**Kick-off: two-wheel robot car chassis**

An educational electronics distributor wants a robot car chassis to bundle with its own controller, motor driver and lessons. It sells to schools and clubs. We supply the rolling chassis as a kit, without cells, controller, driver or sensors. Volume is 2,000 a year.

What it must do:
- Carry 0.5 kg of boards and sensors over smooth indoor floors at 0.5 m/s or more, and turn on the spot.
- Run on AA cells, which schools stock, at 6 V. Pupils press them in by thumb; allow 50 N.
- Fit the schools' storage trays with the boards on: 270 x 180 x 75 mm inside.
- Weigh no more than 350 g without cells.
- Survive being backed into a wall with its payload: 150 N on one rear corner.
- Stop both drives with one hand-operated control.
- Shut itself off on a short circuit or a jammed wheel.
- Run straight ahead for a first test before any electronics are fitted.

What it must mate with:
- The distributor's driver takes keyed two-pole JST XH connectors, 2.5 mm pitch. It sits at the front.
- Boards come in many hole patterns, on small screws.
- Some classes add optical fork sensors to measure travel. They need a count every 12 mm or finer.
- Some will later add a second driven pair of wheels, with its own supply. That must not need a new chassis.

Cost: 8 euros a kit to make, with any tooling spread over the first year. Pupils build it with a screwdriver and pliers; soldering is ours.

We are a small maker with laser cutting, routing, sheet-metal folding, 3D printing, moulding presses and a bench for wiring. Turning, stamping, casting and plating go to local subcontractors, and catalogue parts come from the usual electronics and hardware wholesalers.

---

Positions run from the middle of the front edge: x across, y to the rear, z up from the floor.

**1. What half a kilogram asks of two small motors**

The car at 285 g, four AA cells at about 100 g and the payload weigh 0.885 kg, or 8.7 N. With a rolling resistance of 0.05, that is 0.43 N of drag, or 0.22 N x 33 mm = 0.007 N m at each wheel.

A stock TT gearmotor with a 1:48 gearbox gives 0.08 N m stalled, about 0.02 N m steadily, and 200 rpm unloaded at 6 V. On a 66 mm wheel that is 207 mm a turn and 0.69 m/s. At 9% of stall torque it should still run near 0.63 m/s.

- The 1:120 version turns at 80 rpm, or 0.28 m/s: too slow.
- A 48 mm wheel reaches only 0.50 m/s unloaded, so it misses once loaded.
- An 80 mm wheel stands above the 75 mm tray.

The shaft runs in plain bearings in the case. With the whole weight on the axle, each wheel puts 4.4 N x 17 mm = 74 N mm on the shaft where its flats begin, about 7 MPa. Acetal bears that easily.

**2. The third point of support**

Two wheels driven at different speeds steer the car and turn it about the middle of its axle. The front needs a support that follows any direction.

A fixed skid is cheapest. With about 5 N on it and a friction of 0.3 it drags 1.5 N, while both motors together push 2 x 0.02 / 0.033 = 1.2 N steadily. It loses.

I take a stock one-inch swivel castor, 156.5 mm ahead of the axle, with 8 mm of trail. It stands 32.25 mm high, and four 12 mm brass spacers bring the deck level at 44.25 mm.

**3. One deck, not two**

A second deck would give more board room. But the cells reach 64 mm, so a 3 mm deck above them leaves 8 mm under the tray's lid. It also adds about 80 g, which takes the car to 365 g. One deck leaves 27 mm for boards.

The deck has 56 holes of 3 mm and two of 4 mm, because board patterns vary. The cell holder sits at y = 122, behind the board area. Two fins ahead of the wheels carry more holes and a window each.

**4. A sheet that survives the wall**

The tail reaches 240 mm, behind the tyres at 217 mm. The wall therefore meets the deck first, and not wheels on acetal shafts.

At the root of each tail horn the section is about 11.4 x 3 mm. Bending gives 150 N x 15 mm / (3 x 11.4² / 6) = 35 MPa, and direct compression adds about 2. Acrylic breaks near 65 MPa. A 2 mm sheet would see about 56, which is too close. So the deck is 3 mm, with a 6 mm radius where the horn meets the wheel bay.

A 50 N thumb on the cells bends the deck by about 1.9 N m, or 16 MPa beside the fin windows. It dips some 5 mm and springs back; the payload bends it 0.3 mm.

Choice of material at 8 euros a kit:
- A moulded deck needs a large tool, spread over only 2,000 pieces.
- Polycarbonate is tougher, but chars under the laser, so every hole would have to be routed.
- Aluminium can short bare boards.
- Red acrylic comes off the laser finished. I accept its brittleness and round the window corners to 0.4 mm.

**5. Hanging a gearbox from a flat sheet**

The gearbox has two cross holes, 17.5 mm apart. Folded brackets would add a second material and a bending step. Instead, two T-shaped acrylic tabs drop through the deck, one in a slot and one in an edge notch, and clamp the case between them. The case's top lies against the deck, so weight passes straight into it.

Two M3 x 30 screws cross each stack. At 0.1 N m each clamps with 0.1 / (0.2 x 0.003) = 170 N, which is 12 MPa under the head. The heads face outward and clear the wheel's rim by 1 mm.

The upper screw lies 2.5 mm under the deck, and half a nut is 2.75 mm. A groove 0.3 mm deep in the underside takes the nut's flat and stops it turning.

The same slots, grooves and windows are repeated for a front axle at y = 67.5, for the later pair of wheels.

**6. Counting the wheel's turns**

The gearbox's output shaft also comes out inboard. A 26 mm disc with 20 slots goes there: 207 / 20 = 10.4 mm a count. It rises 1.75 mm into a cross-shaped window, through which the buyer's fork sensor straddles it. It needs a long hub to run true, so it is moulded in ABS, in one small tool.

**7. Six volts, one stop and a fuse**

Four cells in series feed a resettable fuse, a rocker switch and two keyed sockets. Each motor's 150 mm leads end in a plug. For the first run the plugs sit in the sockets and both wheels turn forward. Later they go to the driver, through the front windows. The nose is 150 mm ahead of the sockets, so the kit includes a loose 200 mm lead, with an XH plug at each end, to bring the driver its supply.

Both motors stalled draw 2 A at most; switch, leads and plugs bear 3 A. The fuse holds 0.75 A, above the 0.5 A of running, and trips at 1.3 A. A short across the bare rivets on the holder's ends would bypass it, so a 2 mm strip of self-adhesive foam covers each row. The holder is of ABS, since the adhesive would peel off polypropylene.

The switch's catches take 0.8 to 2 mm of panel. The deck is rebated to 1.7 mm there, so the rest can stay thick.

**8. Making**

- Deck: laser-cut from 3 mm red acrylic, then turned over and routed for four nut grooves and the switch rebate.
- Motor tabs, four: laser-cut from 2.5 mm black acrylic.
- Encoder discs, two: injection-moulded in black ABS.
- Bought: gearmotors, wheels with tyres, castor, cell holder, switch, spacers, screws, nuts, fuse with its solder sleeves, connectors, terminals, splice, ties and foam strip.
- Wiring bench: solder the motor leads and the fuse; crimp the rest; stick the foam strips on the cell holder.

**9. Assembly and service**

1. Push a disc on each inner shaft end, up to the shoulder. Tie the leads to the motor.
2. Set the tabs in the deck, lay it on its back and drop the gearmotors between them.
3. Pass the long screws through from outside, hold the nuts and tighten to 0.1 N m.
4. Screw the spacers to the castor, then to the deck, lightly. These screws have nylon locking patches, since liquid threadlocker crazes acrylic.
5. Feed the holder's leads through their slot and screw the holder down. Its countersunk screws have a cross recess, since a hex socket would need a 2 mm key.
6. Snap in the switch, push on its terminals, tie the sockets under the deck and plug in the motors.
7. Push on the wheels last, because they cover the motor screws. To change a motor, pull its wheel first.

**10. Check against the brief**

| Target | Verdict |
|---|---|
| 0.5 kg at 0.5 m/s | To be tested with a fuse in each motor's lead; about 0.63 m/s estimated on fresh cells without them |
| Turns on the spot | Met once the driver is fitted, about the axle's middle |
| AA cells, 6 V | Met, four in series |
| 50 N thumb | Not shown for the deck, which dips about 5 mm: 16 MPa against 65 leaves out the peak at the fin windows' 0.4 mm corners, which must be worked out, and the corners rounded more if it comes too close; to be tested for the shafts, since a thumb on the end of the rear cell puts about 29 N x 17 mm on one of them, or 47 MPa |
| Tray 270 x 180 x 75 mm | Met: 240 x 162 x 66 mm, with boards up to 27 mm high |
| 350 g | Met by estimate, 285 g |
| 150 N on a rear corner | To be tested; about 37 MPa against 65 |
| One stop | Met; the switch cuts both drives, but not a later pair on its own supply |
| Shuts off on a fault | Met for a short beyond the holder; foam strips keep one off the rivets on the holder's ends, which the fuse can't guard; to be tested for both wheels jammed, since about 1.6 A on fresh cells falls with tired cells or a driver in the line; missed for one jammed wheel, at about 1.1 A |
| Straight test run | To be tested; nothing corrects a difference between the motors or their fuses |
| JST XH, driver at the front | Met for the motors, whose plugs reach it; the kit includes a lead for its supply, but that stays missed until the distributor says which pole of the driver's supply input is plus, since crossed poles could burn the driver |
| Varied boards | Met in part: 58 holes, but some boards will need an adapter; the distributor's board patterns must be laid over the deck and missing holes added where it has room |
| Count every 12 mm | Met, 10.4 mm |
| Second driven pair | Met for mounting; it needs the separate supply, since four motors exceed the fuse's hold |
| Screwdriver and pliers | Met for the fit of the tools; every screw has a cross recess, the cell holder's two included. Open for the motor screws: a plain screwdriver can't measure 0.1 N m, so the tabs must be checked against a pupil's full twist, and routed from polycarbonate if the acrylic cracks under a head or a nut |
| 8 euros | Not costed; served by stock units, laser-cut sheet and a single small mould; quotes and the mould's share must be added up before it is ordered |

A lower fuse rating would catch one jammed wheel, but its hold current would lie close to the 0.5 A of normal running. I can't leave that case to the buyer's driver or the switch, since a stalled motor can burn fingers. Each motor's red lead needs its own resettable fuse, to trip well below 1.1 - 0.5 / 2 = 0.85 A, since its own resistance lowers the stalled current; tests on tired cells and with a driver in the line must settle its rating, and it costs a little speed.

The driver's loose supply lead, the motors' own fuses and any holes added for the distributor's boards aren't in the model that follows. Release waits for them, for the poles of that lead, for the sums and tests still open in the table, and for the cost.

design.py (build123d, millimetres) builds the pieces and their assembly, and ends with product, the parts list, where each made piece names the folder of its shop programs. Its other words: bodies: what moves as one, the first standing still; joins: how the copies of a body hold; joints: a tree, each at 0 in the pose drawn; flexible: thin and springy; couples: gears, screws, belts and cables; rolls: how it runs on the floor; cables: drawn only; order: each copy with the way it comes from, and how far; show: about six seconds of the product at work; along: threaded on before the wire is fixed; in_place: wound, tied or threaded where it sits; carries: the load of its use; yearly: how many are made in a year; spec: the ratings, loads, sizes and flows of such a product; drives: what moves each axis; tools: tool points with their payload. Part 1 of 2:

FILE: design.py
"""Two-wheel robot car chassis: a red acrylic deck on two TT gearmotors and a swivel castor.

x runs across the car, y from the nose (the castor's end) to the tail, z up. The car's own left is +x.
"""

import math

from build123d import *


# Axes
AXLE_Y = 184  # wheel axle, from the nose
TRACK = 137
SWIVEL_Y = 27.5  # castor swivel, from the nose
TRAIL = 8  # castor roller behind the swivel

# Deck: one half is given, as (x, y), and mirrored
SHEET = 3
DECK_HALF = 53.5
NOSE = [(0, 0), (26.5, 0), (50.5, 28), (DECK_HALF, 39)]
NOSE_R = 3
FIN_ROOT = [(DECK_HALF, 105), (55.3, 109.3), (59.5, 111)]  # three points of each arc
FIN_FRONT = [FIN_ROOT[-1], (67.5, 110), (75, 107.6)]
FIN_TIP = [FIN_FRONT[-1], (76.8, 108), (77.7, 110)]
FIN_BACK = [FIN_TIP[-1], (74.2, 132), (64, 142)]
FIN_HEEL = [FIN_BACK[-1], (59, 144.7), (DECK_HALF, 147)]
WHEEL_BAY = [(DECK_HALF, 164), (50, 191), (DECK_HALF, 217.5)]
HORN_R = 6  # blends each tail horn into its wheel bay
TAIL_TIP = [(72.5, 232), (73.3, 237.7), (67, 239)]
TAIL = [TAIL_TIP[-1], (47.5, 227.5), (0, 217)]
HOLE = 3  # for the buyer's boards and sensors
NOSE_HOLES = [(0, 3.5), (19, 3.5), (24.5, 8), (30.5, 14.5), (39.5, 26), (45.5, 35), (9, 8), (24.5, 22.5), (33.5, 31.5)]
WAIST_HOLES = [(45.5, 49.5), (47, 56.5), (33.5, 49.5), (41, 62.5), (24.5, 53.5), (0, 69.5), (10.5, 76), (20.5, 81), (0, 82)]
FIN_HOLES = [(44.5, 113), (43.5, 137), (67.5, 122)]
TAIL_HOLES = [(8, 176.5), (16, 195), (23, 204.5), (45.5, 209.5), (0, 212), (12, 210), (25, 212), (37, 215.5), (47.5, 221.5)]
WIDE_HOLE, WIDE_HOLE_AT = 4, (14.5, 50)
M3_CLEAR = 3.4
NOSE_SLOT, NOSE_SLOT_Y = (16, 5), 61
FIN_WINDOW, FIN_WINDOW_AT = (19, 11.5), (49.5, 126)
SPARE_AXLE_Y = 67.5  # the deck is also cut for a front pair of motors
CROSS_X, CROSS_LONG, CROSS_WIDE, CROSS_ARM = 24.3, 19, 17.5, 6  # window for an encoder disc and its fork sensor
WINDOW_R = 0.4  # keeps cracks from starting in the corners
SLOT_PLAY = 0.4  # outlasts the cut (0.1 on each piece) and the sheet's thickness (8%)
NUT_GROOVE, NUT_GROOVE_DEPTH = (8.5, 4), 0.3  # in the underside: a flat of the upper motor nut slides in it and cannot turn
SWITCH_REBATE, SWITCH_REBATE_R, SWITCH_PANEL = (18, 7), 2.5, 1.7  # in the underside: the switch's catches take 0.8 to 2 of sheet
LEAD_SLOT, LEAD_SLOT_Y = (12, 7), 165.5  # passes the supply leads with their sockets on
TIE_SLOT, TIE_Y = (3, 3.5), 157  # for the tie that holds the sockets under the deck

# Motor tab
TAB_T = 2.5
TAB_HEAD_W, TAB_HEAD_H = 16, 5
TAB_STEM_W = 11
TAB_HEAD_R = 1
TAB_STEM_L, TAB_FOOT_R = 28, 2
TAB_RELIEF = 1  # keeps cracks from starting under the head
TAB_SLOT = (3.8, 3.2)  # for an M3: its length takes up the deck's thickness, so that the head always seats

# Tyre: z runs along the axle from the wheel's mid-plane, points are (radius, z)
TYRE_D, TYRE_W = 66, 25
TYRE_SHOULDER, TYRE_FLANK_R = (32.1, 8.5), 28
TYRE_WALL = 2.6
TREAD_COUNT, TREAD_DEPTH = 26, 1
GROOVE_W, GROOVE_Z, GROOVE_R = 1.2, 6.5, 31.7
CHEVRON_ANGLE, CHEVRON_W = 35, 1.6
SHOULDER_NOTCH, NOTCH_DEPTH = 3.5, 0.8  # degrees of the circumference, and mm

# Wheel hub, in the tyre's coordinates; +z is the outer face
RIM_R, RIM_W, RIM_BORE_R = 26, 24, 23
HUB_WALL, DRAFT, BOSS_DRAFT = 1.6, 1, 0.6
LEAN = 0.2  # draft of the short flanks, in mm
SEAT_R, BEAD_Z, BEAD_W, RIDGE_H = 24.6, 8, 2.4, 1.2  # the tyre's beads lie between flange and ridge
BEAD_STRETCH = 0.8  # on the radius: 3% of strain, which holds over three times the stall torque
RIM_CHAMFER = 1  # inside the inner flange, where it passes the motor screws' heads
LEDGE_R, LEDGE_T, ROOT_R = 21, 1.1, 0.6
SPOKES, SPOKE_Z, SPOKE_T = 5, 9.5, 1.8
SPOKE_TIP_W, SPOKE_VALLEY_R, SPOKE_FILLET = 5, 11, 3
RIB_T, RIB_H = 1.2, 4.5
DISH_R, DISH_DEPTH, CAP_R = 8.5, 2.4, 4.5
STUDS, STUD_R, STUD_D, STUD_H = 4, 6.1, 1.2, 0.8
DIMPLE_R, DIMPLE_D, DIMPLE_H = 15, 1.4, 0.3
BOSS_D, BOSS_CORE_D = 8, 3.4
SOCKET_PLAY, LEAD_IN = 0.25, 0.4  # bores on the TT shaft, at their mouths
CRUSH, CRUSH_RIB, CRUSH_PITCH = 0.2, 0.5, 2.2  # six crush ribs in each bore grip the shaft, by twice the moulding tolerance
CRUSH_L = 3  # at the bore's far end, with their ramps: 20 to 50 N to push on

# Encoder disc
DISC_D, DISC_T, DISC_HUB_D = 26, 1.8, 8.5
DISC_SLOTS, DISC_SLOT, DISC_SLOT_R = 20, (3.2, 1.3), 10

# TT gearmotor: z is the output shaft, the wheel goes on at +z, the motor lies at -x
CASE_H, CASE_T, CASE_WALL, CASE_R = 22.5, 18.8, 1.2, 5
CASE_FRONT, CASE_BACK, NECK_END, NECK_T = 11.3, -26.3, -36.5, 17
MOUNT_X, MOUNT_PITCH, MOUNT_D = 20.5, 17.5, 3.1
EAR, EAR_HOLE = (6, 5.4, 3), 3
HOOK, HOOK_X = (2, 4.5, 2), -31.5  # holds the strap
PEG_X, PEG_D, PEG_H = -11, 4, 2  # locating peg, which this mount leaves free
CASE_SCREW_X, CASE_SCREW_D, CASE_SCREW_L, CASE_SCREW_SEAT = -24, 1.6, 12, 7
SHAFT_D, SHAFT_FLATS, SHAFT_L, FLAT_L = 5.4, 3.7, 36.8, 8.5  # TT shaft standard
SHAFT_HOLE = (1.7, 6)  # in each end, for a wheel that is screwed on
RUN = 0.1  # play of gears and shafts
PIN_D, PIN_L = 2, 17.8
MODULE, PRESSURE_ANGLE, BACKLASH = 0.5, 20, 0.12
PINION_Z, CROWN_Z = 8, 32  # teeth, 4:1
CROWN_PINION_Z, SECOND_Z = 12, 36  # 3:1
SECOND_PINION_Z, THIRD_Z = 16, 32  # 2:1
THIRD_PINION_Z, OUTPUT_Z = 16, 32  # 2:1
GEAR_W, GEAR_HUB_D = 2, 4.4
SECOND_LEVEL, THIRD_LEVEL, OUTPUT_LEVEL = -1, -4.8, -7.2  # undersides of the wheels
CROWN_FACE, CROWN_T = (7.6, 8.7), 1  # radii of its teeth and thickness of its disc
PINION_L = 5
STRAP_W, STRAP_T = 9, 0.6
TIE_X, TIE_W, TIE_T, TIE_HEAD = -40.5, 2.5, 1, (3.6, 5, 4.7)

# 130 size motor: z is its shaft, from the can's front face
MOTOR_X = -26  # that face in the gearbox
CAN_D, CAN_FLATS, CAN_L, CAN_WALL = 20, 15, 19, 0.5
CAN_TAB, CAN_SLIT = (2.4, 1.5), 0.6  # two tabs of the can are bent into grooves of the end cap
LANCE, LANCE_PITCH = (6, 1.6), 5.5  # dents in the can's flats, which stop the magnets
NOSE_BOSS_D, NOSE_BOSS_H = 6, 1.6
END_CAP_L, END_CAP_WALL, END_CAP_SPIGOT, END_BOSS_D, END_BOSS_H = 6, 1.2, 1.5, 7, 2
BUSH_D, BUSH_L = 4.5, 1.6
MAGNET_BORE, MAGNET_W, MAGNET_L = 13.6, 11, 12
ROTOR_D, STACK_L, STACK_Z, POLES = 13, 9, -9, 3
POLE_W, SHOE_T, POLE_GAP, COIL_T, COIL_R = 2, 0.9, 1.6, 1.4, (2.2, 5)
ROTOR_SHAFT_D, ROTOR_SHAFT = 2, (-27.5, 7.5)
COMMUTATOR_D, COMMUTATOR_L, BRUSH_Z = 3.4, 4, -21.5
BRUSH_T, BRUSH_W, TAG_X, TAG_H, TAG_EYE = 0.3, 2, 5.6, 2.2, 0.9

# Castor: z runs up the swivel from the flange's top, the roller trails at +y
SPACER_L, SPACER_AF = 12, 5.5
FLANGE, FLANGE_R, FLANGE_PITCH = (39, 32), 4.5, (30, 23)
FLANGE_HOLE = 4
STEEL = 1  # sheet of flange and fork
FLANGE_DISH = [(12.8, 0), (11.2, -1.3), (7.4, -1.3), (4.6, -4.7)]  # its pressed top face, (radius, z)
BALLS, BALL_D, RACE_R = 20, 2.5, 9.3
CROWN_R, SKIRT_Z = 13.5, -8.5
CROWN_BORE_R, CUP_R, CUP_T = 7, 8.6, 0.7
KINGPIN_D, KINGPIN_HEAD = 4, (6.4, 0.9)
FORK_GAP, FORK_EYE_R = 16, 4.5
FORK_HIP_Z, FORK_KNEE_Z, FORK_LEG_Y = -12, -16, -6  # each leg leaves the skirt at FORK_LEG_Y and is drawn in between the two heights
ROLLER_D, ROLLER_W, ROLLER_CROWN = 25, 13.5, 0.7
ROLLER_HUB_D, ROLLER_RECESS = 8, (19, 1.5)
ROLLER_AXLE_D, AXLE_HEAD = 4, (6.5, 1)

# Holder for four AA cells (IEC R6, 14.5 x 50.5), which lie along x
HOLDER_Y, HOLDER = 122, (58, 62, 15)
HOLDER_END, HOLDER_END_R = 1.5, 3
HOLDER_FLOOR = 2
CELLS, CELL_D, CELL_PITCH = 4, 14.5, 15.2
SIDE_H, SIDE_NOTCH_W, SIDE_NOTCH_H, SIDE_SLIT = 12, 17, 6.5, 2
DIVIDER_H, DIVIDER_LOW, DIVIDER_DIP = 12.5, 7.5, (26, 40)  # the dip's width at its bottom and at its top
SPRING_L, SPRING_TURNS, SPRING_R, SPRING_WIRE = 11, 4, (4.3, 3.4), 0.6  # a cell presses it to 3.4
SPRING_END_PITCH = 1  # of its last, closed turn
EYELET_D, EYELET_HEAD = 2.5, (5, 0.5)
RIVET_STRIP = (56, 10, 2)  # foam over the eyelets' heads on each end: a short across them would bypass the fuse
SPRING_EYE_T = 0.5
LINK_T, LINK_W = 0.3, 2  # strips that put the cells in series
PLUS_TAG_Z, PLUS_TAG_L = 4.5, 3  # the only tag that leaves the tray
LEAD_CHANNEL = 1.5  # under the floor, for the insulated minus lead

# Rocker switch, 15 x 10.5
SWITCH_Y, SWITCH_RIM = 193, (15, 10.5, 1.5)
SWITCH_CUT, SWITCH_DEPTH = (13.5, 8.5), 10.5
SWITCH_CUT_EXTRA = 0.2  # its maker asks for a longer cut-out in panels over 1.5 thick
SWITCH_PLAY = 0.3  # of the body in the cut-out
SWITCH_ARM, SWITCH_ARM_SLIT = (0.7, 3.7), 0.4  # a spring arm at each end: thickness and width
SWITCH_ARM_Z, SWITCH_BARB = (-0.8, -2.4, -8), 0.45  # its tip, barb and root, and the barb's reach under the deck
SWITCH_TILT, ROCKER_H = 11, 1.9
SWITCH_TAG, SWITCH_TAG_X = (0.8, 2.8, 6), (0, 5)

# Screws and leads
M3, M3_PITCH = 3, 0.5
PAN_HEAD = (5.5, 2)  # JIS B 1111
COLLAR_HEAD, COLLAR = (5.2, 2.3), (7, 0.6)
SUNK_HEAD_D = 6  # JIS B 1111
NUT_AF, NUT_H = 5.5, 2.4  # ISO 4032
MOTOR_SCREW_L, DECK_SCREW_L, FLANGE_SCREW_L, HOLDER_SCREW_L = 30, 8, 6, 10
LEAD_D = 1.2
SPLICE_D, SPLICE_L, SPLICE_WALL = 4.5, 12, 0.8
FUSE, FUSE_PITCH, FUSE_LEG = (7, 3), 5.1, (0.5, 8)  # resettable fuse against shorts: its disc, and each leg from the disc's centre
SLEEVE = (2.7, 5, 0.3)  # solders and insulates each of its legs in one heating: diameter, length and wall
TERMINAL, TERMINAL_BARREL = (3, 5, 9), (3.6, 8, 0.5)  # flag receptacle for a 2.8 x 0.8 tab; diameter, length and wall of its crimp

# Two-pole connector, to the JST XH standard: z runs the way that the plug goes in, from the socket's mouth
POLE_PITCH, POLE_PIN, POLE_BORE = 2.5, 0.64, 1.8
PLUG, PLUG_GRIP, PLUG_KEY = (5.7, 4.1, 6.5), (7.3, 1.2), (0.8, 0.7)  # body; width and length of its flange; two key ribs
SOCKET, SOCKET_FIT = (7.4, 5.8, 14), 0.1
CONTACT_GRIP = 0.04  # by which a contact is narrower than its pin or tab
HAIRPIN_X, HAIRPIN_Y = (7, 19), 97  # the motor leads' slack lies in a hairpin under the deck: its two legs and its turn

# Worked out from the sizes above
AXLE_Z = TYRE_D / 2
DECK_Z = AXLE_Z + CASE_H / 2
DECK_TOP = DECK_Z + SHEET
TAB_Y = AXLE_Y - MOUNT_X
GEARBOX_X = DECK_HALF - TAB_T - CASE_T / 2  # its mid-plane; the outer tab lies flush with the deck's edge
INNER_TAB_X, OUTER_TAB_X = GEARBOX_X - (CASE_T + TAB_T) / 2, GEARBOX_X + (CASE_T + TAB_T) / 2
BOSS_END = GEARBOX_X + SHAFT_L / 2 - FLAT_L - TRACK / 2
PIN_X = -MODULE * (CROWN_PINION_Z + SECOND_Z) / 2
GEAR_ROOM = CASE_T / 2 - CASE_WALL - RUN
FLANGE_Z = DECK_Z - SPACER_L
ROLLER_Z = ROLLER_D / 2 - FLANGE_Z
BALL_Z = FLANGE_DISH[1][1] - STEEL - BALL_D / 2
CROWN_TOP = BALL_Z - BALL_D / 2
CELL_Z = HOLDER_FLOOR + CELL_D / 2
CELL_YS = [(k - (CELLS - 1) / 2) * CELL_PITCH for k in range(CELLS)]
HOLDER_SCREW_YS = CELL_YS[1:3]
CONTACT_X = HOLDER[0] / 2 - HOLDER_END
TAB_YS = (SPARE_AXLE_Y + MOUNT_X, TAB_Y)
NUT_GROOVE_X = INNER_TAB_X - (TAB_T + SLOT_PLAY) / 2  # it starts at the wall of the tab's slot
TIE_WEB = 2 * SOCKET[0]
FUSE_KNEE = FUSE[0] / 2 + FUSE_PITCH / 2  # its bent leg turns this far from the disc's centre
CASTOR_HOLES = [(i * FLANGE_PITCH[0] / 2, SWIVEL_Y + j * FLANGE_PITCH[1] / 2) for j in (-1, 1) for i in (-1, 1)]
UP = (Align.CENTER, Align.CENTER, Align.MIN)
DOWN = (Align.CENTER, Align.CENTER, Align.MAX)


def tan(degrees):
    return math.tan(math.radians(degrees))


def polar(radius, degrees):
    return radius * math.cos(math.radians(degrees)), radius * math.sin(math.radians(degrees))


def flatted(diameter, flats):
    """A circle with two flats, which face +y and -y."""
    with BuildSketch() as section:
        Circle(diameter / 2)
        Rectangle(diameter + 1, flats, mode=Mode.INTERSECT)
    return section.sketch


# Deck and tabs


def make_deck():
    slot = (TAB_T + SLOT_PLAY, TAB_STEM_W + SLOT_PLAY)
    with BuildPart() as deck:
        with BuildSketch() as plan:
            with BuildLine():
                FilletPolyline(*NOSE, FIN_ROOT[0], radius=NOSE_R)
                for arc in (FIN_ROOT, FIN_FRONT, FIN_TIP, FIN_BACK, FIN_HEEL, WHEEL_BAY, TAIL_TIP, TAIL):
                    ThreePointArc(*arc)
                Line(FIN_HEEL[-1], WHEEL_BAY[0])
                Line(WHEEL_BAY[-1], TAIL_TIP[0])
                Line(TAIL[-1], NOSE[0])
            make_face()
            fillet(plan.vertices().sort_by_distance((*WHEEL_BAY[-1], 0))[0], HORN_R)
            with Locations(*NOSE_HOLES, *WAIST_HOLES, *FIN_HOLES, *TAIL_HOLES):
                Circle(HOLE / 2, mode=Mode.SUBTRACT)
            with Locations(WIDE_HOLE_AT):
                Circle(WIDE_HOLE / 2, mode=Mode.SUBTRACT)
            with Locations(FIN_WINDOW_AT):
                RectangleRounded(*FIN_WINDOW, WINDOW_R, mode=Mode.SUBTRACT)
            with Locations((CROSS_X, SPARE_AXLE_Y), (CROSS_X, AXLE_Y)):
                RectangleRounded(CROSS_ARM, CROSS_LONG, WINDOW_R, mode=Mode.SUBTRACT)
                RectangleRounded(CROSS_WIDE, CROSS_ARM, WINDOW_R, mode=Mode.SUBTRACT)
            for y in TAB_YS:  # a closed slot and an edge notch for each motor's tabs
                with Locations((INNER_TAB_X, y)):
                    RectangleRounded(*slot, WINDOW_R, mode=Mode.SUBTRACT)
                with Locations((OUTER_TAB_X + slot[0] / 2, y)):
                    RectangleRounded(2 * slot[0], slot[1], WINDOW_R, mode=Mode.SUBTRACT)
            with Locations(((TIE_WEB + TIE_SLOT[0]) / 2, TIE_Y)):
                RectangleRounded(*TIE_SLOT, WINDOW_R, mode=Mode.SUBTRACT)
            mirror(about=Plane.YZ)
            with Locations(*CASTOR_HOLES, *[(0, HOLDER_Y + y) for y in HOLDER_SCREW_YS]):
                Circle(M3_CLEAR / 2, mode=Mode.SUBTRACT)
            with Locations((0, NOSE_SLOT_Y)):
                RectangleRounded(*NOSE_SLOT, WINDOW_R, mode=Mode.SUBTRACT)
            with Locations((0, LEAD_SLOT_Y)):
                SlotOverall(*LEAD_SLOT, mode=Mode.SUBTRACT)
            with Locations((0, SWITCH_Y)):
                RectangleRounded(SWITCH_CUT[0] + SWITCH_CUT_EXTRA, SWITCH_CUT[1], WINDOW_R, mode=Mode.SUBTRACT)
        extrude(amount=SHEET)
        with BuildSketch():  # a nut groove at each of the four motor places
            with Locations(*[(s * (NUT_GROOVE_X - NUT_GROOVE[0] / 2), y) for s in (-1, 1) for y in TAB_YS]):
                SlotCenterToCenter(*NUT_GROOVE)
        extrude(amount=NUT_GROOVE_DEPTH, mode=Mode.SUBTRACT)
        with BuildSketch(), Locations((0, SWITCH_Y)):
            RectangleRounded(*SWITCH_REBATE, SWITCH_REBATE_R)
        extrude(amount=SHEET - SWITCH_PANEL, mode=Mode.SUBTRACT)
    return deck.part


def make_motor_tab():
    """Lies flat, with the underside of its head on y = 0."""
    with BuildPart() as tab:
        with BuildSketch() as outline:
            Rectangle(TAB_HEAD_W, TAB_HEAD_H, align=(Align.CENTER, Align.MIN))
            Rectangle(TAB_STEM_W, TAB_STEM_L, align=(Align.CENTER, Align.MAX))
            fillet(outline.vertices().group_by(Axis.Y)[-1], TAB_HEAD_R)
            fillet(outline.vertices().group_by(Axis.Y)[0], TAB_FOOT_R)
            with GridLocations(TAB_STEM_W, 0, 2, 1):
                Circle(TAB_RELIEF / 2, mode=Mode.SUBTRACT)
            with Locations((0, AXLE_Z - DECK_TOP)), GridLocations(0, MOUNT_PITCH, 1, 2):
                SlotOverall(*TAB_SLOT, rotation=90, mode=Mode.SUBTRACT)
        extrude(amount=TAB_T)
    return tab.part


# Wheel


def shaft_socket():
    """The room for a TT shaft's flatted end, from z = 0 up, with its lead-in and its crush ribs."""
    mouth = flatted(SHAFT_D + 2 * LEAD_IN, SHAFT_FLATS + 2 * LEAD_IN)
    with BuildPart() as rib:  # its pointed end is the ramp
        with BuildSketch():
            RegularPolygon(CRUSH_RIB, 4)
        extrude(amount=-CRUSH_L)
        chamfer(rib.edges().group_by(Axis.Z)[0], CRUSH_RIB / 2)
    with BuildPart() as socket:
        extrude(flatted(SHAFT_D + SOCKET_PLAY, SHAFT_FLATS + SOCKET_PLAY), FLAT_L, taper=BOSS_DRAFT)
        with Locations((0, 0, FLAT_L)):
            with GridLocations(CRUSH_PITCH, SHAFT_FLATS - CRUSH + 2 * CRUSH_RIB, 2, 2):
                add(rib.part, mode=Mode.SUBTRACT)
            with GridLocations(SHAFT_D - CRUSH + 2 * CRUSH_RIB, 0, 2, 1):
                add(rib.part, mode=Mode.SUBTRACT)
        extrude(mouth, LEAD_IN + CRUSH, taper=45)
    return socket.part


def make_wheel_hub():
    face, star_top = RIM_W / 2, SPOKE_Z + SPOKE_T
    floor, ledge = star_top - DISH_DEPTH, SPOKE_Z + LEDGE_T
    seat = [(RIM_R, face), (RIM_R, BEAD_Z + BEAD_W + LEAN), (SEAT_R, BEAD_Z + BEAD_W), (SEAT_R, BEAD_Z), (SEAT_R + RIDGE_H, BEAD_Z - LEAN),
            (SEAT_R + RIDGE_H, BEAD_Z - RIDGE_H), (SEAT_R, BEAD_Z - RIDGE_H - LEAN)]
    with BuildPart() as hub:
        with BuildSketch(Plane.XZ) as rim:
            shoulder = (RIM_BORE_R + LEAN - (face + SPOKE_Z) * tan(DRAFT), SPOKE_Z)
            Polygon(*seat, *[(r, -z) for r, z in seat[::-1]], (RIM_BORE_R + LEAN + RIM_CHAMFER, -face), (RIM_BORE_R + LEAN, RIM_CHAMFER - face),
                    shoulder, (LEDGE_R, SPOKE_Z), (LEDGE_R + LEAN, ledge), (RIM_BORE_R, ledge), (RIM_BORE_R + 2 * LEAN, face), align=None)
            fillet([rim.vertices().sort_by_distance((*corner, 0))[0] for corner in (shoulder, (RIM_BORE_R, ledge))], ROOT_R)
        revolve(axis=Axis.Z)
        with BuildSketch(Plane.XY.offset(SPOKE_Z)) as star:  # spokes
            tip, step = math.degrees(SPOKE_TIP_W / 2 / SEAT_R), 360 / SPOKES
            corners = ((SEAT_R - LEAN, -tip), (SEAT_R - LEAN, tip), (SPOKE_VALLEY_R, step / 2))
            Polygon(*[polar(r, k * step + a) for k in range(SPOKES) for r, a in corners], align=None)
            fillet(star.vertices().sort_by_distance((0, 0, 0))[:SPOKES], SPOKE_FILLET)
        extrude(amount=SPOKE_T, taper=5 * DRAFT)
        with BuildSketch(Plane.XY.offset(SPOKE_Z)):  # a rib behind each spoke
            with PolarLocations((BOSS_CORE_D + SEAT_R - 1) / 2, SPOKES):
                Rectangle(SEAT_R - 1 - BOSS_CORE_D, RIB_T)
        extrude(amount=-RIB_H, taper=DRAFT)
        with BuildSketch(Plane.XZ) as boss:  # with the back of the dish
            root = BOSS_D / 2 + (floor - HUB_WALL - BOSS_END) * tan(BOSS_DRAFT)
            Polygon((0, BOSS_END), (BOSS_D / 2, BOSS_END), (root, floor - HUB_WALL), (DISH_R + HUB_WALL / 2, floor - HUB_WALL),
                    (DISH_R + HUB_WALL, SPOKE_Z), (0, SPOKE_Z), align=None)
            fillet(boss.vertices().group_by(Axis.Y)[1], ROOT_R)
        revolve(axis=Axis.Z)
        with BuildSketch(Plane.XZ) as dish:  # round the centre cap
            Polygon((CAP_R - 2 * LEAN, star_top), (CAP_R, floor), (DISH_R - 4 * LEAN, floor), (DISH_R, star_top), align=None)
            fillet(dish.vertices().group_by(Axis.Y)[0], ROOT_R)
        revolve(axis=Axis.Z, mode=Mode.SUBTRACT)
        with Locations((0, 0, floor)), PolarLocations(STUD_R, STUDS, 45):
            Cone(STUD_D / 2, STUD_D / 2 - LEAN / 2, STUD_H, align=UP)
        with Locations((0, 0, star_top)), PolarLocations(DIMPLE_R, SPOKES):
            Cone(DIMPLE_D / 2 - LEAN, DIMPLE_D / 2, DIMPLE_H, align=DOWN, mode=Mode.SUBTRACT)
        with Locations((0, 0, BOSS_END)):  # TT shaft standard; the shaft stops on the step to the cored hole
            add(shaft_socket(), mode=Mode.SUBTRACT)
        with Locations((0, 0, BOSS_END + FLAT_L)):
            depth = SPOKE_Z - BOSS_END - FLAT_L
            Cone(BOSS_CORE_D / 2, BOSS_CORE_D / 2 - depth * tan(BOSS_DRAFT), depth, align=UP, mode=Mode.SUBTRACT)
    return hub.part


def tyre_skin(inset):
    """The tyre's section without its beads, this far under the outer surface."""
    (r, z), flank = TYRE_SHOULDER, TYRE_W / 2 - inset
    with BuildSketch() as skin:
        with BuildLine():
            crown = ThreePointArc((r - inset, -z), (TYRE_D / 2 - inset, 0), (r - inset, z))
            TangentArc(crown @ 1, (TYRE_FLANK_R, flank), tangent=crown % 1)
            TangentArc(crown @ 0, (TYRE_FLANK_R, -flank), tangent=-(crown % 0))
            foot = RIM_W / 2 - inset * 1.5
            Polyline((TYRE_FLANK_R, flank), (RIM_R, foot), (RIM_R, -foot), (TYRE_FLANK_R, -flank))
        make_face()
    return skin.sketch


def make_tyre():
    """As it is off the rim: the beads are smaller than their seats, and stretch onto them."""
    with BuildPart() as notch:  # one notch across a shoulder
        with BuildSketch(Plane.XZ):
            with Locations((TYRE_FLANK_R + TREAD_DEPTH / 2, GROOVE_Z)):
                Rectangle(TYRE_W / 2, TYRE_W / 2, align=(Align.MIN, Align.MIN))
            add(tyre_skin(NOTCH_DEPTH), mode=Mode.SUBTRACT)
        revolve(axis=Axis.Z, revolution_arc=SHOULDER_NOTCH)
    with BuildPart() as pitch:  # the grooves of one pitch of the tread
        with BuildSketch(Plane.YZ.offset(TYRE_D / 2 - TREAD_DEPTH)):
            sweep_back = GROOVE_Z * tan(CHEVRON_ANGLE) / 2
            front = [(sweep_back, -GROOVE_Z), (-sweep_back, 0), (sweep_back, GROOVE_Z)]
            Polygon(*front, *[(y - CHEVRON_W, z) for y, z in front[::-1]], align=None)
        extrude(amount=2 * TREAD_DEPTH, dir=(1, 0, 0))
        add(notch.part, rotation=(0, 0, 1.5 * SHOULDER_NOTCH))
        mirror(about=Plane.XY)
    with BuildPart() as tyre:
        with BuildSketch(Plane.XZ):
            add(tyre_skin(0))
            bead = [(SEAT_R - BEAD_STRETCH, BEAD_Z + BEAD_W), (RIM_R, BEAD_Z + BEAD_W + LEAN)]
            Polygon(*[(r, -z) for r, z in bead], *bead[::-1], align=None)
            add(tyre_skin(TYRE_WALL), mode=Mode.SUBTRACT)
            Rectangle(2 * RIM_R, 2 * BEAD_Z, mode=Mode.SUBTRACT)
            with Locations((GROOVE_R, 0)), GridLocations(0, GROOVE_Z, 1, 3):
                Rectangle(2 * TREAD_DEPTH, GROOVE_W, align=(Align.MIN, Align.CENTER), mode=Mode.SUBTRACT)
        revolve(axis=Axis.Z)
        with PolarLocations(0, TREAD_COUNT):
            add(pitch.part, mode=Mode.SUBTRACT)
    return tyre.part


def make_encoder_disc():
    with BuildPart() as disc:
        with BuildSketch():
            Circle(DISC_D / 2)
            with PolarLocations(DISC_SLOT_R, DISC_SLOTS):
                Rectangle(*DISC_SLOT, mode=Mode.SUBTRACT)
        extrude(amount=DISC_T, taper=DRAFT)
        with Locations((0, 0, DISC_T)):
            Cone(DISC_HUB_D / 2, DISC_HUB_D / 2 - LEAN, FLAT_L - DISC_T, align=UP)
        fillet(disc.edges().filter_by(GeomType.CIRCLE).group_by(Axis.Z)[1].sort_by(SortBy.RADIUS)[0], ROOT_R)
        with Locations(Location((0, 0, FLAT_L), (180, 0, 0))):  # TT shaft standard; the hub stops on the shoulder where the flats end
            add(shaft_socket(), mode=Mode.SUBTRACT)
    return disc.part


# Gearbox


def gear(teeth, half_step=False):
    """An involute outline with a tooth on +x, or a gap if it is turned by half a step."""
    pitch = MODULE * teeth / 2
    base, tip, root = pitch * math.cos(math.radians(PRESSURE_ANGLE)), pitch + 0.9 * MODULE, pitch - 1.25 * MODULE
    involute = lambda r: math.degrees(math.tan(a := math.acos(min(base / r, 1))) - a)
    half = lambda r: 90 / teeth - math.degrees(BACKLASH / 4 / pitch) + involute(pitch) - involute(r)
    radii = (max(base, root), (max(base, root) + tip) / 2, tip)
    with BuildSketch() as outline:
        with BuildLine():
            for k in range(teeth):
                mid = (k + half_step / 2) * 360 / teeth
                for way in (-1, 1):
                    ThreePointArc(*[polar(r, mid + way * half(r)) for r in radii])
                    if root < base:
                        Line(polar(root, mid + way * half(base)), polar(base, mid + way * half(base)))
                Line(polar(tip, mid - half(tip)), polar(tip, mid + half(tip)))
                Line(polar(root, mid + half(root)), polar(root, mid + 360 / teeth - half(root)))
        make_face()
    return outline.sketch


def case_half(side):
    """The half of the gearbox's case that lies toward side * z."""
    corners = [(x, y * MOUNT_PITCH / 2) for x in (-MOUNT_X, CASE_SCREW_X) for y in (-1, 1)]
    with BuildPart() as case:
        with Locations(((CASE_FRONT + CASE_BACK) / 2, 0)):
            Box(CASE_FRONT - CASE_BACK, CASE_H, CASE_T)
        fillet(case.edges().filter_by(Axis.Z).group_by(Axis.X)[-1], CASE_R)
        fillet(case.edges().filter_by(Plane.XY), 0.4)
        extrude(Plane.YZ.offset(NECK_END) * flatted(CASE_H - 0.2, NECK_T), CASE_BACK - NECK_END + CASE_WALL)
        with Locations((CASE_FRONT + EAR[0] / 2, 0)):
            Box(*EAR)
            Cylinder(EAR_HOLE / 2, EAR[2], mode=Mode.SUBTRACT)
        with Locations((HOOK_X, 0, side * (NECK_T + HOOK[2]) / 2)):
            Box(*HOOK)
        with BuildSketch() as room:  # for the gears, between the screws' bosses
            with Locations(((CASE_FRONT + CASE_BACK) / 2, 0)):
                RectangleRounded(CASE_FRONT - CASE_BACK - 2 * CASE_WALL, CASE_H - 2 * CASE_WALL, CASE_R - CASE_WALL)
            with Locations((CASE_SCREW_X, 0)), GridLocations(0, MOUNT_PITCH, 1, 2):
                SlotCenterToCenter(2 * (-MOUNT_X - CASE_SCREW_X), MOUNT_D + 1.6, mode=Mode.SUBTRACT)
        extrude(room.sketch, CASE_T / 2 - CASE_WALL, both=True, mode=Mode.SUBTRACT)
        extrude(Plane.YZ.offset(NECK_END) * flatted(CAN_D + RUN, CAN_FLATS + RUN), MOTOR_X - NECK_END, mode=Mode.SUBTRACT)
        with Locations(Plane.YZ.offset(MOTOR_X)):
            Cylinder((NOSE_BOSS_D + RUN) / 2, 2 * CASE_WALL, align=UP, mode=Mode.SUBTRACT)
        Cylinder((SHAFT_D + RUN) / 2, CASE_T, mode=Mode.SUBTRACT)  # plain bearing of the output shaft
        with Locations((PIN_X, 0)):
            Cylinder(PIN_D / 2, PIN_L, mode=Mode.SUBTRACT)
        with Locations(*corners[:2]):
            Cylinder(MOUNT_D / 2, CASE_T, mode=Mode.SUBTRACT)
        with Locations(*corners[2:]):
            Cylinder((CASE_SCREW_D + (2 * RUN if side > 0 else 0)) / 2, CASE_T, mode=Mode.SUBTRACT)
            with Locations((0, 0, CASE_SCREW_SEAT)):
                Cylinder(CASE_SCREW_D + RUN / 2, CASE_T, align=UP, mode=Mode.SUBTRACT)
        with Locations((PEG_X, 0, CASE_T / 2)):
            Cylinder(PEG_D / 2, PEG_H, align=UP)
        split(bisect_by=Plane.XY, keep=Keep.TOP if side > 0 else Keep.BOTTOM)
    return case.part


def make_gearbox_outer_half():
    return case_half(1)


def make_gearbox_inner_half():
    return case_half(-1)


def make_gear_pin():
    with BuildPart() as pin:
        Cylinder(PIN_D / 2, PIN_L)
        chamfer(pin.edges().filter_by(GeomType.CIRCLE), 0.2)
    return pin.part


def make_motor_pinion():
    with BuildPart() as pinion:
        extrude(gear(PINION_Z, True), PINION_L)
        Hole(ROTOR_SHAFT_D / 2)
    return pinion.part


def make_crown_gear():
    pitch_plane = MODULE * PINION_Z / 2
    tip, root = pitch_plane - 0.8 * MODULE, pitch_plane + 1.25 * MODULE
    half = lambda z: math.pi * MODULE / 4 - BACKLASH + (z - pitch_plane) * tan(PRESSURE_ANGLE)
    with BuildPart() as tooth:
        with BuildSketch(Plane.YZ.offset(CROWN_FACE[0])):
            Polygon((-half(tip), tip), (half(tip), tip), (half(root), root), (-half(root), root), align=None)
        extrude(amount=CROWN_FACE[1] - CROWN_FACE[0] - RUN)
    with BuildPart() as crown:
        with Locations((0, 0, root)):
            Cylinder(CROWN_FACE[1], CROWN_T, align=UP)
            Cylinder(GEAR_HUB_D / 2, GEAR_ROOM - root, align=UP)
        with PolarLocations(0, CROWN_Z):
            add(tooth.part)
        extrude(Plane.XY.offset(SECOND_LEVEL - RUN) * gear(CROWN_PINION_Z), root - SECOND_LEVEL + RUN)
        Cylinder((PIN_D + RUN) / 2, CASE_T, mode=Mode.SUBTRACT)
    return crown.part


def make_second_gear():
    """Runs free on the output shaft."""
    with BuildPart() as wheel:
        extrude(Plane.XY.offset(SECOND_LEVEL) * gear(SECOND_Z, True), GEAR_W)
        extrude(Plane.XY.offset(THIRD_LEVEL - 2 * RUN) * gear(SECOND_PINION_Z, True), SECOND_LEVEL - THIRD_LEVEL + 2 * RUN)
        with Locations((0, 0, SECOND_LEVEL)):
            Cylinder(-PIN_X - CROWN_FACE[1] - RUN, GEAR_ROOM - SECOND_LEVEL, align=UP)
        Cylinder((SHAFT_D + RUN) / 2, CASE_T, mode=Mode.SUBTRACT)
    return wheel.part


def make_third_gear():
    """Runs on the pin, under the crown gear."""
    with BuildPart() as wheel:
        extrude(Plane.XY.offset(THIRD_LEVEL) * gear(THIRD_Z), GEAR_W)
        extrude(Plane.XY.offset(-GEAR_ROOM) * gear(THIRD_PINION_Z), GEAR_ROOM + THIRD_LEVEL)
        with Locations((0, 0, THIRD_LEVEL)):
            Cylinder(GEAR_HUB_D / 2, SECOND_LEVEL - THIRD_LEVEL - 2 * RUN, align=UP)
        Cylinder((PIN_D + RUN) / 2, CASE_T, mode=Mode.SUBTRACT)
    return wheel.part


def make_output_shaft():
    with BuildPart() as shaft:
        extrude(flatted(SHAFT_D, SHAFT_FLATS), SHAFT_L / 2, both=True)
        chamfer(shaft.edges().group_by(Axis.Z)[0] + shaft.edges().group_by(Axis.Z)[-1], 0.3)
        Cylinder(SHAFT_D / 2, SHAFT_L - 2 * FLAT_L)
        extrude(Plane.XY.offset(OUTPUT_LEVEL) * gear(OUTPUT_Z, True), GEAR_W + RUN)
        with Locations((0, 0, -GEAR_ROOM)):  # thrust collar
            Cylinder(SHAFT_D / 2 + 1, GEAR_ROOM + OUTPUT_LEVEL, align=UP)
        with Locations((0, 0, SHAFT_L / 2), (0, 0, -SHAFT_L / 2)):
            Cylinder(SHAFT_HOLE[0] / 2, 2 * SHAFT_HOLE[1], mode=Mode.SUBTRACT)
    return shaft.part


def make_motor_strap():
    end = MOTOR_X - CAN_L - END_CAP_L
    inside = [(HOOK_X + 4, NECK_T / 2), (NECK_END, NECK_T / 2), (NECK_END - 2, CAN_FLATS / 2), (end, CAN_FLATS / 2)]
    outside = [(x - STRAP_T * (x == end), z + STRAP_T) for x, z in inside]
    with BuildPart() as strap:
        with BuildSketch(Plane.XZ) as band:
            Polygon(*outside, *[(x, -z) for x, z in outside[::-1]], *[(x, -z) for x, z in inside], *inside[::-1], align=None)
            fillet(band.vertices().group_by(Axis.X)[0], STRAP_T)
        extrude(amount=STRAP_W / 2, both=True)
        with Locations((HOOK_X - HOOK[0] / 2, 0)):  # windows that catch the hooks
            Box(2 * HOOK[0], HOOK[1] + 2 * RUN, 2 * CASE_T, mode=Mode.SUBTRACT)
        with Locations(Plane.YZ.offset(end)):
            Cylinder((END_BOSS_D + RUN) / 2, 4 * STRAP_T, mode=Mode.SUBTRACT)
    return strap.part


def make_cable_tie():
    with BuildPart() as tie:
        Cylinder(CAN_D / 2 + TIE_T, TIE_W)
        with Locations((CAN_D / 2 + TIE_HEAD[0] / 2, 0)):
            Box(*TIE_HEAD)
        Cylinder(CAN_D / 2, TIE_HEAD[2], mode=Mode.SUBTRACT)
    return tie.part


# Motor


def make_motor_can():
    with BuildPart() as can:
        extrude(flatted(CAN_D, CAN_FLATS), -CAN_L)
        fillet(can.edges().group_by(Axis.Z)[-1], CAN_WALL)
        Cylinder(NOSE_BOSS_D / 2, NOSE_BOSS_H, align=UP)
        extrude(Plane.XY.offset(-CAN_WALL) * flatted(CAN_D - 2 * CAN_WALL, CAN_FLATS - 2 * CAN_WALL), -CAN_L, mode=Mode.SUBTRACT)
        with Locations((0, 0, -CAN_WALL)):
            Cylinder(BUSH_D / 2, BUSH_L, align=UP, mode=Mode.SUBTRACT)
        Cylinder(ROTOR_SHAFT_D / 2 + 3 * RUN, 4 * NOSE_BOSS_H, mode=Mode.SUBTRACT)
        with BuildSketch(Plane.XZ):  # the tabs, as bent
            r = CAN_D / 2 - RUN
            Polygon((r, CAN_TAB[1] - CAN_L), (r - CAN_WALL / 2, CAN_TAB[1] - CAN_L), (r - CAN_WALL / 2, -CAN_L), (r - CAN_WALL, -CAN_L),
                    (r - CAN_WALL, -CAN_L - CAN_TAB[1]), (r - RUN, -CAN_L - CAN_TAB[1]), align=None)
            mirror(about=Plane.YZ)
        extrude(amount=CAN_TAB[0] / 2, both=True)
        with Locations((0, 0, -CAN_L)), GridLocations(0, CAN_TAB[0] + CAN_SLIT, 1, 2):
            Box(2 * CAN_D, CAN_SLIT, CAN_TAB[1], align=UP, mode=Mode.SUBTRACT)
        for y in (-CAN_FLATS / 2, CAN_FLATS / 2):
            with BuildSketch(Plane.XZ.offset(y)), Locations((0, -CAN_L / 2)), GridLocations(LANCE_PITCH, 0, 2, 1):
                SlotOverall(*LANCE, rotation=90)
            extrude(amount=CAN_WALL / 2, both=True, mode=Mode.SUBTRACT)
    return can.part


def make_motor_magnet():
    with BuildPart() as magnet:
        with BuildSketch():
            Circle(CAN_D / 2 - CAN_WALL)
            Circle(MAGNET_BORE / 2, mode=Mode.SUBTRACT)
            Rectangle(CAN_D, MAGNET_W, align=(Align.MIN, Align.CENTER), mode=Mode.INTERSECT)
        extrude(amount=MAGNET_L / 2, both=True)
    return magnet.part


def make_motor_bush():
    with BuildPart() as bush:
        Cylinder(BUSH_D / 2, BUSH_L, align=UP)
        Hole((ROTOR_SHAFT_D + RUN / 2) / 2)
    return bush.part


def make_motor_rotor():
    with BuildPart() as rotor:
        with BuildSketch(Plane.XY.offset(STACK_Z)):  # laminations
            Circle(ROTOR_D / 2)
            Circle(ROTOR_D / 2 - SHOE_T, mode=Mode.SUBTRACT)
            with PolarLocations(ROTOR_D / 2, POLES, 180 / POLES):
                Rectangle(4 * SHOE_T, POLE_GAP, mode=Mode.SUBTRACT)
            with PolarLocations(0, POLES):
                Rectangle((ROTOR_D - SHOE_T) / 2, POLE_W, align=(Align.MIN, Align.CENTER))
            Circle(COIL_R[0] - RUN)
        extrude(amount=STACK_L / 2, both=True)
        with Locations((0, 0, ROTOR_SHAFT[0])):
            Cylinder(ROTOR_SHAFT_D / 2, ROTOR_SHAFT[1] - ROTOR_SHAFT[0], align=UP)
        with Locations((0, 0, -CAN_WALL - RUN)):  # thrust sleeve
            Cylinder(COMMUTATOR_D / 2, -STACK_Z, align=DOWN)
    return rotor.part


def make_rotor_coil():
    with BuildPart() as coil:
        with BuildSketch(Plane.YZ.offset(COIL_R[0])):
            RectangleRounded(POLE_W + 2 * COIL_T, STACK_L + 2 * COIL_T, COIL_T)
            Rectangle(POLE_W, STACK_L, mode=Mode.SUBTRACT)
        extrude(amount=COIL_R[1] - COIL_R[0])
    return coil.part


def make_commutator():
    with BuildPart() as commutator:
        Cylinder(COMMUTATOR_D / 2, COMMUTATOR_L)
        with PolarLocations(COMMUTATOR_D / 2, POLES):  # gaps between the segments
            Box(0.6, 0.3, COMMUTATOR_L, mode=Mode.SUBTRACT)
        Hole(ROTOR_SHAFT_D / 2)
    return commutator.part


def brush(side):
    """A leaf that bears on the commutator and ends in a solder tag outside the end cap."""
    root = END_CAP_WALL - CAN_FLATS / 2 + 1
    inner = [(COMMUTATOR_D / 2, 2), (COMMUTATOR_D / 2, -2), (TAG_X - BRUSH_T / 2, root), (TAG_X - BRUSH_T / 2, -CAN_FLATS / 2 - TAG_H)]
    with BuildPart() as leaf:
        with BuildSketch(Plane.XY.offset(BRUSH_Z)):
            Polygon(*[(side * x, y) for x, y in inner], *[(side * (x + BRUSH_T), y) for x, y in inner[::-1]], align=None)
        extrude(amount=BRUSH_W / 2, both=True)
        with Locations((side * TAG_X, -(CAN_FLATS + TAG_H) / 2, BRUSH_Z)):
            Cylinder(TAG_EYE / 2, 2 * BRUSH_T, rotation=(0, 90, 0), mode=Mode.SUBTRACT)
    return leaf.part


def make_plus_brush():
    return brush(1)


def make_minus_brush():
    return brush(-1)


def make_motor_end_cap():
    back = -CAN_L - END_CAP_L
    with BuildPart() as cap:
        extrude(Plane.XY.offset(back) * flatted(CAN_D, CAN_FLATS), END_CAP_L)
        fillet(cap.edges().group_by(Axis.Z)[0], END_CAP_WALL)
        extrude(Plane.XY.offset(-CAN_L) * flatted(CAN_D - 2 * CAN_WALL, CAN_FLATS - 2 * CAN_WALL), END_CAP_SPIGOT)
        with Locations((0, 0, back)):
            Cylinder(END_BOSS_D / 2, END_BOSS_H, align=DOWN)
        room = flatted(CAN_D - 2 * END_CAP_WALL, CAN_FLATS - 2 * END_CAP_WALL)
        extrude(Plane.XY.offset(back + END_CAP_WALL) * room, END_CAP_L + END_CAP_SPIGOT, mode=Mode.SUBTRACT)
        with Locations((0, 0, back + END_CAP_WALL)):
            Cylinder(BUSH_D / 2, BUSH_L, align=DOWN, mode=Mode.SUBTRACT)
        Cylinder(ROTOR_SHAFT_D / 2 + 3 * RUN, 4 * CAN_L, mode=Mode.SUBTRACT)
        with Locations((0, -CAN_FLATS / 2, BRUSH_Z)), GridLocations(2 * TAG_X, 0, 2, 1):  # slits for the brushes
            Box(BRUSH_T, 4 * END_CAP_WALL, BRUSH_W, mode=Mode.SUBTRACT)
        with Locations((0, 0, -CAN_L)), GridLocations(CAN_D, 0, 2, 1):  # grooves for the can's tabs
            Box(2 * (CAN_WALL + RUN), CAN_TAB[0] + 2 * CAN_SLIT, END_CAP_L, align=DOWN, mode=Mode.SUBTRACT)
    return cap.part


# Castor


def make_castor_flange():
    top = [*FLANGE_DISH, (KINGPIN_D / 2, FLANGE_DISH[-1][1])]
    with BuildPart() as flange:
        with BuildSketch():
            RectangleRounded(*FLANGE, FLANGE_R)
            Circle(FLANGE_DISH[0][0], mode=Mode.SUBTRACT)
            with GridLocations(*FLANGE_PITCH, 2, 2):
                Circle(FLANGE_HOLE / 2, mode=Mode.SUBTRACT)
        extrude(amount=-STEEL)
        with BuildSketch(Plane.XZ) as dish:  # ball race and kingpin seat
            Polygon(*top, *[(r, z - STEEL) for r, z in top[::-1]], align=None)
            fillet(dish.vertices().filter_by_position(Axis.X, KINGPIN_D / 2, FLANGE_DISH[0][0], (False, False)), STEEL)
        revolve(axis=Axis.Z)
    return flange.part


def fork_form(inset):
    """The fork's round crown, drawn in to two flat legs, this far inside its outer face."""
    r, leg, top = CROWN_R - inset, FORK_GAP / 2 + STEEL - inset, CROWN_TOP - inset
    with BuildPart() as form:
        with Locations((0, 0, top)):
            Cylinder(r, FLANGE_Z, align=DOWN)
        fillet(form.edges().group_by(Axis.Z)[-1], 1.5 * STEEL - inset)
        with Locations((0, TRAIL, SKIRT_Z)):
            Box(2 * leg, 2 * (FORK_EYE_R + inset), FLANGE_Z, align=DOWN)
        with BuildSketch(Plane.XZ):
            half = [(r + STEEL, 0), (r + STEEL, FORK_HIP_Z + STEEL), (leg, FORK_KNEE_Z), (leg, -FLANGE_Z)]
            Polygon(*half, *[(-x, z) for x, z in half[::-1]], align=None)
        extrude(amount=2 * CROWN_R, both=True, mode=Mode.INTERSECT)
    return form.part


def make_castor_fork():
    with BuildPart() as fork:
        add(fork_form(0))
        add(fork_form(STEEL), mode=Mode.SUBTRACT)
        with BuildSketch(Plane.YZ):  # outline from the side
            Polygon((-CROWN_R - 1, 0), (-CROWN_R - 1, SKIRT_Z), (FORK_LEG_Y, SKIRT_Z), (TRAIL - FORK_EYE_R * 0.8, ROLLER_Z - FORK_EYE_R * 0.6),
                    (TRAIL + FORK_EYE_R, ROLLER_Z), (CROWN_R + 1, 0), align=None)
            with Locations((TRAIL, ROLLER_Z)):
                Circle(FORK_EYE_R)
        extrude(amount=2 * CROWN_R, both=True, mode=Mode.INTERSECT)
        with Locations((0, CROWN_R, CROWN_TOP - STEEL)):  # open at the back, for the roller
            Box(FORK_GAP, CROWN_R, FLANGE_Z, align=DOWN, mode=Mode.SUBTRACT)
        Cylinder(CROWN_BORE_R, -2 * SKIRT_Z, mode=Mode.SUBTRACT)
        with BuildSketch(Plane.XZ):  # beads that keep the balls on their track
            with Locations((RACE_R, CROWN_TOP)), GridLocations(BALL_D + 0.6, 0, 2, 1):
                Circle(STEEL * 0.6)
        revolve(axis=Axis.Z)
        with Locations(Plane.YZ), Locations((TRAIL, ROLLER_Z)):
            Cylinder(ROLLER_AXLE_D / 2, 2 * CROWN_R, mode=Mode.SUBTRACT)
    return fork.part


def make_castor_ball():
    with BuildPart() as ball:
        Sphere(BALL_D / 2)
    return ball.part


def make_castor_cup():
    """Riveted under the flange; its rim keeps the fork on the balls."""
    seat, rim = FLANGE_DISH[-1][1] - STEEL, CROWN_TOP - STEEL - RUN
    top = [(KINGPIN_D / 2, seat), (CROWN_BORE_R - 1.5, seat), (CROWN_BORE_R - 0.5, rim), (CUP_R, rim)]
    with BuildPart() as cup:
        with BuildSketch(Plane.XZ):
            Polygon(*top, *[(r, z - CUP_T) for r, z in top[::-1]], align=None)
        revolve(axis=Axis.Z)
    return cup.part


def rivet(diameter, grip, head):
    with BuildPart() as pin:
        Cylinder(head[0] / 2, grip + 2 * head[1])
        fillet(pin.edges().filter_by(GeomType.CIRCLE), 0.7 * head[1])
        Cylinder(head[0], grip, mode=Mode.SUBTRACT)
        Cylinder(diameter / 2, grip)
    return pin.part


def make_castor_kingpin():
    return rivet(KINGPIN_D, STEEL + CUP_T, KINGPIN_HEAD)


def make_castor_axle():
    return rivet(ROLLER_AXLE_D, FORK_GAP + 2 * STEEL, AXLE_HEAD)


def make_castor_roller():
    r, side = ROLLER_D / 2 - ROLLER_CROWN, ROLLER_W / 2
    with BuildPart() as roller:
        with BuildSketch(Plane.XZ) as section:
            with BuildLine():
                ThreePointArc((r, -side), (ROLLER_D / 2, 0), (r, side))
                Polyline((r, side), (0, side), (0, -side), (r, -side))
            make_face()
            fillet(section.vertices().group_by(Axis.X)[-1], ROLLER_CROWN)
        revolve(axis=Axis.Z)
        with Locations((0, 0, side), (0, 0, -side)):
            Cylinder(ROLLER_RECESS[0] / 2, 2 * ROLLER_RECESS[1], mode=Mode.SUBTRACT)
        Cylinder(ROLLER_HUB_D / 2, FORK_GAP - 4 * RUN)
        Hole(ROLLER_AXLE_D / 2 + RUN)
    return roller.part


# Cell holder and switch


def make_holder_tray():
    length, width, height = HOLDER
    with BuildPart() as tray:
        with BuildSketch(Plane.YZ):  # four cradles; the long walls curl in over the outer cells
            Rectangle(width, CELL_Z, align=(Align.CENTER, Align.MIN))
            with Locations((0, CELL_Z)):
                SlotOverall(width, width - (CELLS - 1) * CELL_PITCH)
            with Locations((0, SIDE_H)), GridLocations(width, 0, 2, 1):
                Rectangle(CELL_PITCH, height, align=(Align.CENTER, Align.MIN), mode=Mode.SUBTRACT)
            with Locations((0, DIVIDER_H)):
                Rectangle(width, height, align=(Align.CENTER, Align.MIN), mode=Mode.SUBTRACT)
            with Locations(*[(y, CELL_Z) for y in CELL_YS]):
                Circle(CELL_D / 2, mode=Mode.SUBTRACT)
            with Locations(*[((a + b) / 2, CELL_Z) for a, b in zip(CELL_YS, CELL_YS[1:])]), GridLocations(CELL_PITCH / 2, 0, 2, 1):
                Rectangle(CELL_D - CELL_PITCH / 2, height, align=(Align.CENTER, Align.MIN), mode=Mode.SUBTRACT)
        extrude(amount=CONTACT_X, both=True)
        with BuildSketch(Plane.XZ):  # the dividers dip in the middle
            low, high = DIVIDER_DIP
            Polygon((-low / 2, DIVIDER_LOW), (low / 2, DIVIDER_LOW), (high / 2, DIVIDER_H), (-high / 2, DIVIDER_H), align=None)
        extrude(amount=CELL_YS[-1], both=True, mode=Mode.SUBTRACT)
        for y in (-width / 2, width / 2):  # a finger notch and two slits in each long wall
            with BuildSketch(Plane.XZ.offset(y)) as gaps:
                with Locations((0, SIDE_H)):
                    Rectangle(2 * CONTACT_X, height, align=(Align.CENTER, Align.MIN))
                with Locations((0, SIDE_NOTCH_H)):
                    RectangleRounded(SIDE_NOTCH_W, height, HOLDER_END, align=(Align.CENTER, Align.MIN))
                    with GridLocations(2 * CONTACT_X - SIDE_SLIT, 0, 2, 1):
                        Rectangle(SIDE_SLIT, height, align=(Align.CENTER, Align.MIN))
                fillet(gaps.vertices().sort_by_distance((0, SIDE_H, 0))[:2], HOLDER_END)
            extrude(amount=CELL_PITCH / 2, both=True, mode=Mode.SUBTRACT)
        for side in (-1, 1):
            with BuildSketch(Plane.YZ.offset(side * CONTACT_X)) as wall:
                Rectangle(width, height, align=(Align.CENTER, Align.MIN))
                fillet(wall.vertices().group_by(Axis.Y)[-1], HOLDER_END_R)
                with Locations(*[(y, CELL_Z) for y in CELL_YS]):
                    Circle(EYELET_D / 2, mode=Mode.SUBTRACT)
            extrude(amount=side * HOLDER_END)
        with Locations((0, HOLDER_END / 2, PLUS_TAG_Z - LINK_W / 2)), GridLocations(2 * CONTACT_X - LINK_T, 0, 2, 1):  # slits for the strips
            Box(LINK_T, width - HOLDER_END, height, align=UP, mode=Mode.SUBTRACT)
        with Locations((LINK_T / 2 - CONTACT_X, CELL_YS[0] - LINK_W)):  # the minus tag goes down into the lead's channel
            Box(LINK_T, 2 * LINK_W, CELL_Z, align=(Align.CENTER, Align.MIN, Align.MIN), mode=Mode.SUBTRACT)
            Box(LEAD_CHANNEL, width, LEAD_CHANNEL, align=(Align.CENTER, Align.MIN, Align.MIN), mode=Mode.SUBTRACT)
        with Locations(*[(0, y, HOLDER_FLOOR) for y in HOLDER_SCREW_YS]):
            CounterSinkHole(M3_CLEAR / 2, SUNK_HEAD_D / 2, counter_sink_angle=90)
    return tray.part

def make_holder_spring():
    """Stands on z = 0, on the flat eye by which an eyelet rivets it to its strip."""
    pitch = (SPRING_L - SPRING_WIRE - SPRING_END_PITCH) / (SPRING_TURNS - 1)
    rise = lambda turn: SPRING_WIRE / 2 + pitch * turn - (pitch - SPRING_END_PITCH) * max(turn - SPRING_TURNS + 1, 0)
    radius = lambda turn: SPRING_R[0] + (SPRING_R[1] - SPRING_R[0]) * turn / SPRING_TURNS
    coil = Spline(*[(*polar(radius(k / 12), 30 * k), rise(k / 12)) for k in range(12 * SPRING_TURNS + 1)])
    with BuildPart() as spring:
        with BuildSketch(Plane(coil @ 0, z_dir=coil % 0)):
            Circle(SPRING_WIRE / 2)
        sweep(path=coil, is_frenet=True)
        with BuildSketch():  # the eye and its tail, coined flat
            Circle(EYELET_HEAD[0] / 2)
            Rectangle(SPRING_R[0] + SPRING_WIRE, 1.5 * SPRING_WIRE, align=(Align.MIN, Align.CENTER))
            Circle(EYELET_D / 2, mode=Mode.SUBTRACT)
        extrude(amount=SPRING_EYE_T)
    return spring.part


def eyelet(grip):
    with BuildPart() as hollow:
        add(rivet(EYELET_D, grip, EYELET_HEAD))
        Hole(EYELET_D / 2 - LINK_T)
    return hollow.part


def make_contact_eyelet():
    """Its inner head is the contact for a cell's plus pole."""
    return eyelet(HOLDER_END + LINK_T)


def make_spring_eyelet():
    return eyelet(HOLDER_END + LINK_T + SPRING_EYE_T)


def make_rivet_strip():
    """Lies on z = 0, as pressed over the outer heads of one end's eyelets."""
    with BuildPart() as strip:
        Box(*RIVET_STRIP, align=UP)
        with GridLocations(CELL_PITCH, 0, CELLS, 1):
            Cylinder(EYELET_HEAD[0] / 2, EYELET_HEAD[1], align=UP, mode=Mode.SUBTRACT)
    return strip.part


def contact_strip(pads, path):
    """A strip along the points of path, with a pad for an eyelet at each of pads."""
    with BuildPart() as strip:
        with BuildSketch():
            for (x0, y0), (x1, y1) in zip(path, path[1:]):
                with Locations(((x0 + x1) / 2, (y0 + y1) / 2)):
                    Rectangle(abs(x1 - x0) + LINK_W, abs(y1 - y0) + LINK_W)
            with Locations(*pads):
                Rectangle(2 * SPRING_R[0] + SPRING_WIRE, EYELET_HEAD[0])
                Circle(EYELET_D / 2, mode=Mode.SUBTRACT)
        extrude(amount=LINK_T / 2, both=True)
    return strip.part


def make_holder_link():
    ends = [(-CELL_PITCH / 2, 0), (CELL_PITCH / 2, 0)]
    return contact_strip(ends, ends)


def make_holder_plus_tag():
    """Runs from the last cell's contact out of the back wall."""
    drop = PLUS_TAG_Z - CELL_Z
    return contact_strip([(0, 0)], [(0, 0), (0, drop), (HOLDER[1] / 2 - CELL_YS[-1] + PLUS_TAG_L - LINK_W / 2, drop)])


def make_holder_minus_tag():
    """Runs from the first cell's spring straight down to the black lead, under the floor."""
    return contact_strip([(0, 0)], [(0, 0), (0, LINK_W / 2 + LINK_T - CELL_Z)])


def make_switch_housing():
    length, width = SWITCH_CUT
    (thick, wide), (tip, barb, root) = SWITCH_ARM, SWITCH_ARM_Z
    end, edge = (length - SWITCH_PLAY) / 2, (length + SWITCH_CUT_EXTRA) / 2
    with BuildPart() as housing:
        Box(*SWITCH_RIM, align=UP)
        fillet(housing.edges().filter_by(Axis.Z), 1)
        chamfer(housing.edges().group_by(Axis.Z)[-1], 0.5)
        Box(2 * end, width - SWITCH_PLAY, SWITCH_DEPTH, align=DOWN)
        with GridLocations(2 * end, 0, 2, 1):  # room for the arms to bend into
            Box(4 * thick, wide + 2 * SWITCH_ARM_SLIT, -root, align=DOWN, mode=Mode.SUBTRACT)
        with BuildSketch(Plane.XZ):  # the arms as fitted: their slopes bear on the rebate's edge and draw the rim down
            outer = [(end, root), (edge + SWITCH_BARB, barb), (edge, -SWITCH_PANEL), (end, tip)]
            Polygon(*outer, *[(x - thick, z) for x, z in outer[::-1]], align=None)
            mirror(about=Plane.YZ)
        extrude(amount=wide / 2, both=True)
        with Locations((0, 0, -4)):  # well for the rocker
            Box(length - 2.3, width - 1.7, SWITCH_DEPTH, align=UP, mode=Mode.SUBTRACT)
        with Locations(Location((0, 0, SWITCH_RIM[2] / 2), (90, 0, 0))):
            Cylinder(0.65, width - 0.8, mode=Mode.SUBTRACT)
    return housing.part


def make_switch_tag():
    with BuildPart() as tag:
        Box(*SWITCH_TAG, align=DOWN)
    return tag.part


def make_switch_rocker():
    """Drawn level, about its pivot."""
    r = SWITCH_CUT[0] / 2 - 1.3
    with BuildPart() as rocker:
        with BuildSketch(Plane.XZ):
            Circle(r)
            horn = ROCKER_H + r * tan(SWITCH_TILT)
            Polygon((0, ROCKER_H), (-r, horn), (-r, -2), (r, -2), (r, horn), align=None, mode=Mode.INTERSECT)
        extrude(amount=SWITCH_CUT[1] / 2 - 1, both=True)
        Cylinder(0.6, SWITCH_CUT[1] - 0.9, rotation=(90, 0, 0))
    return rocker.part
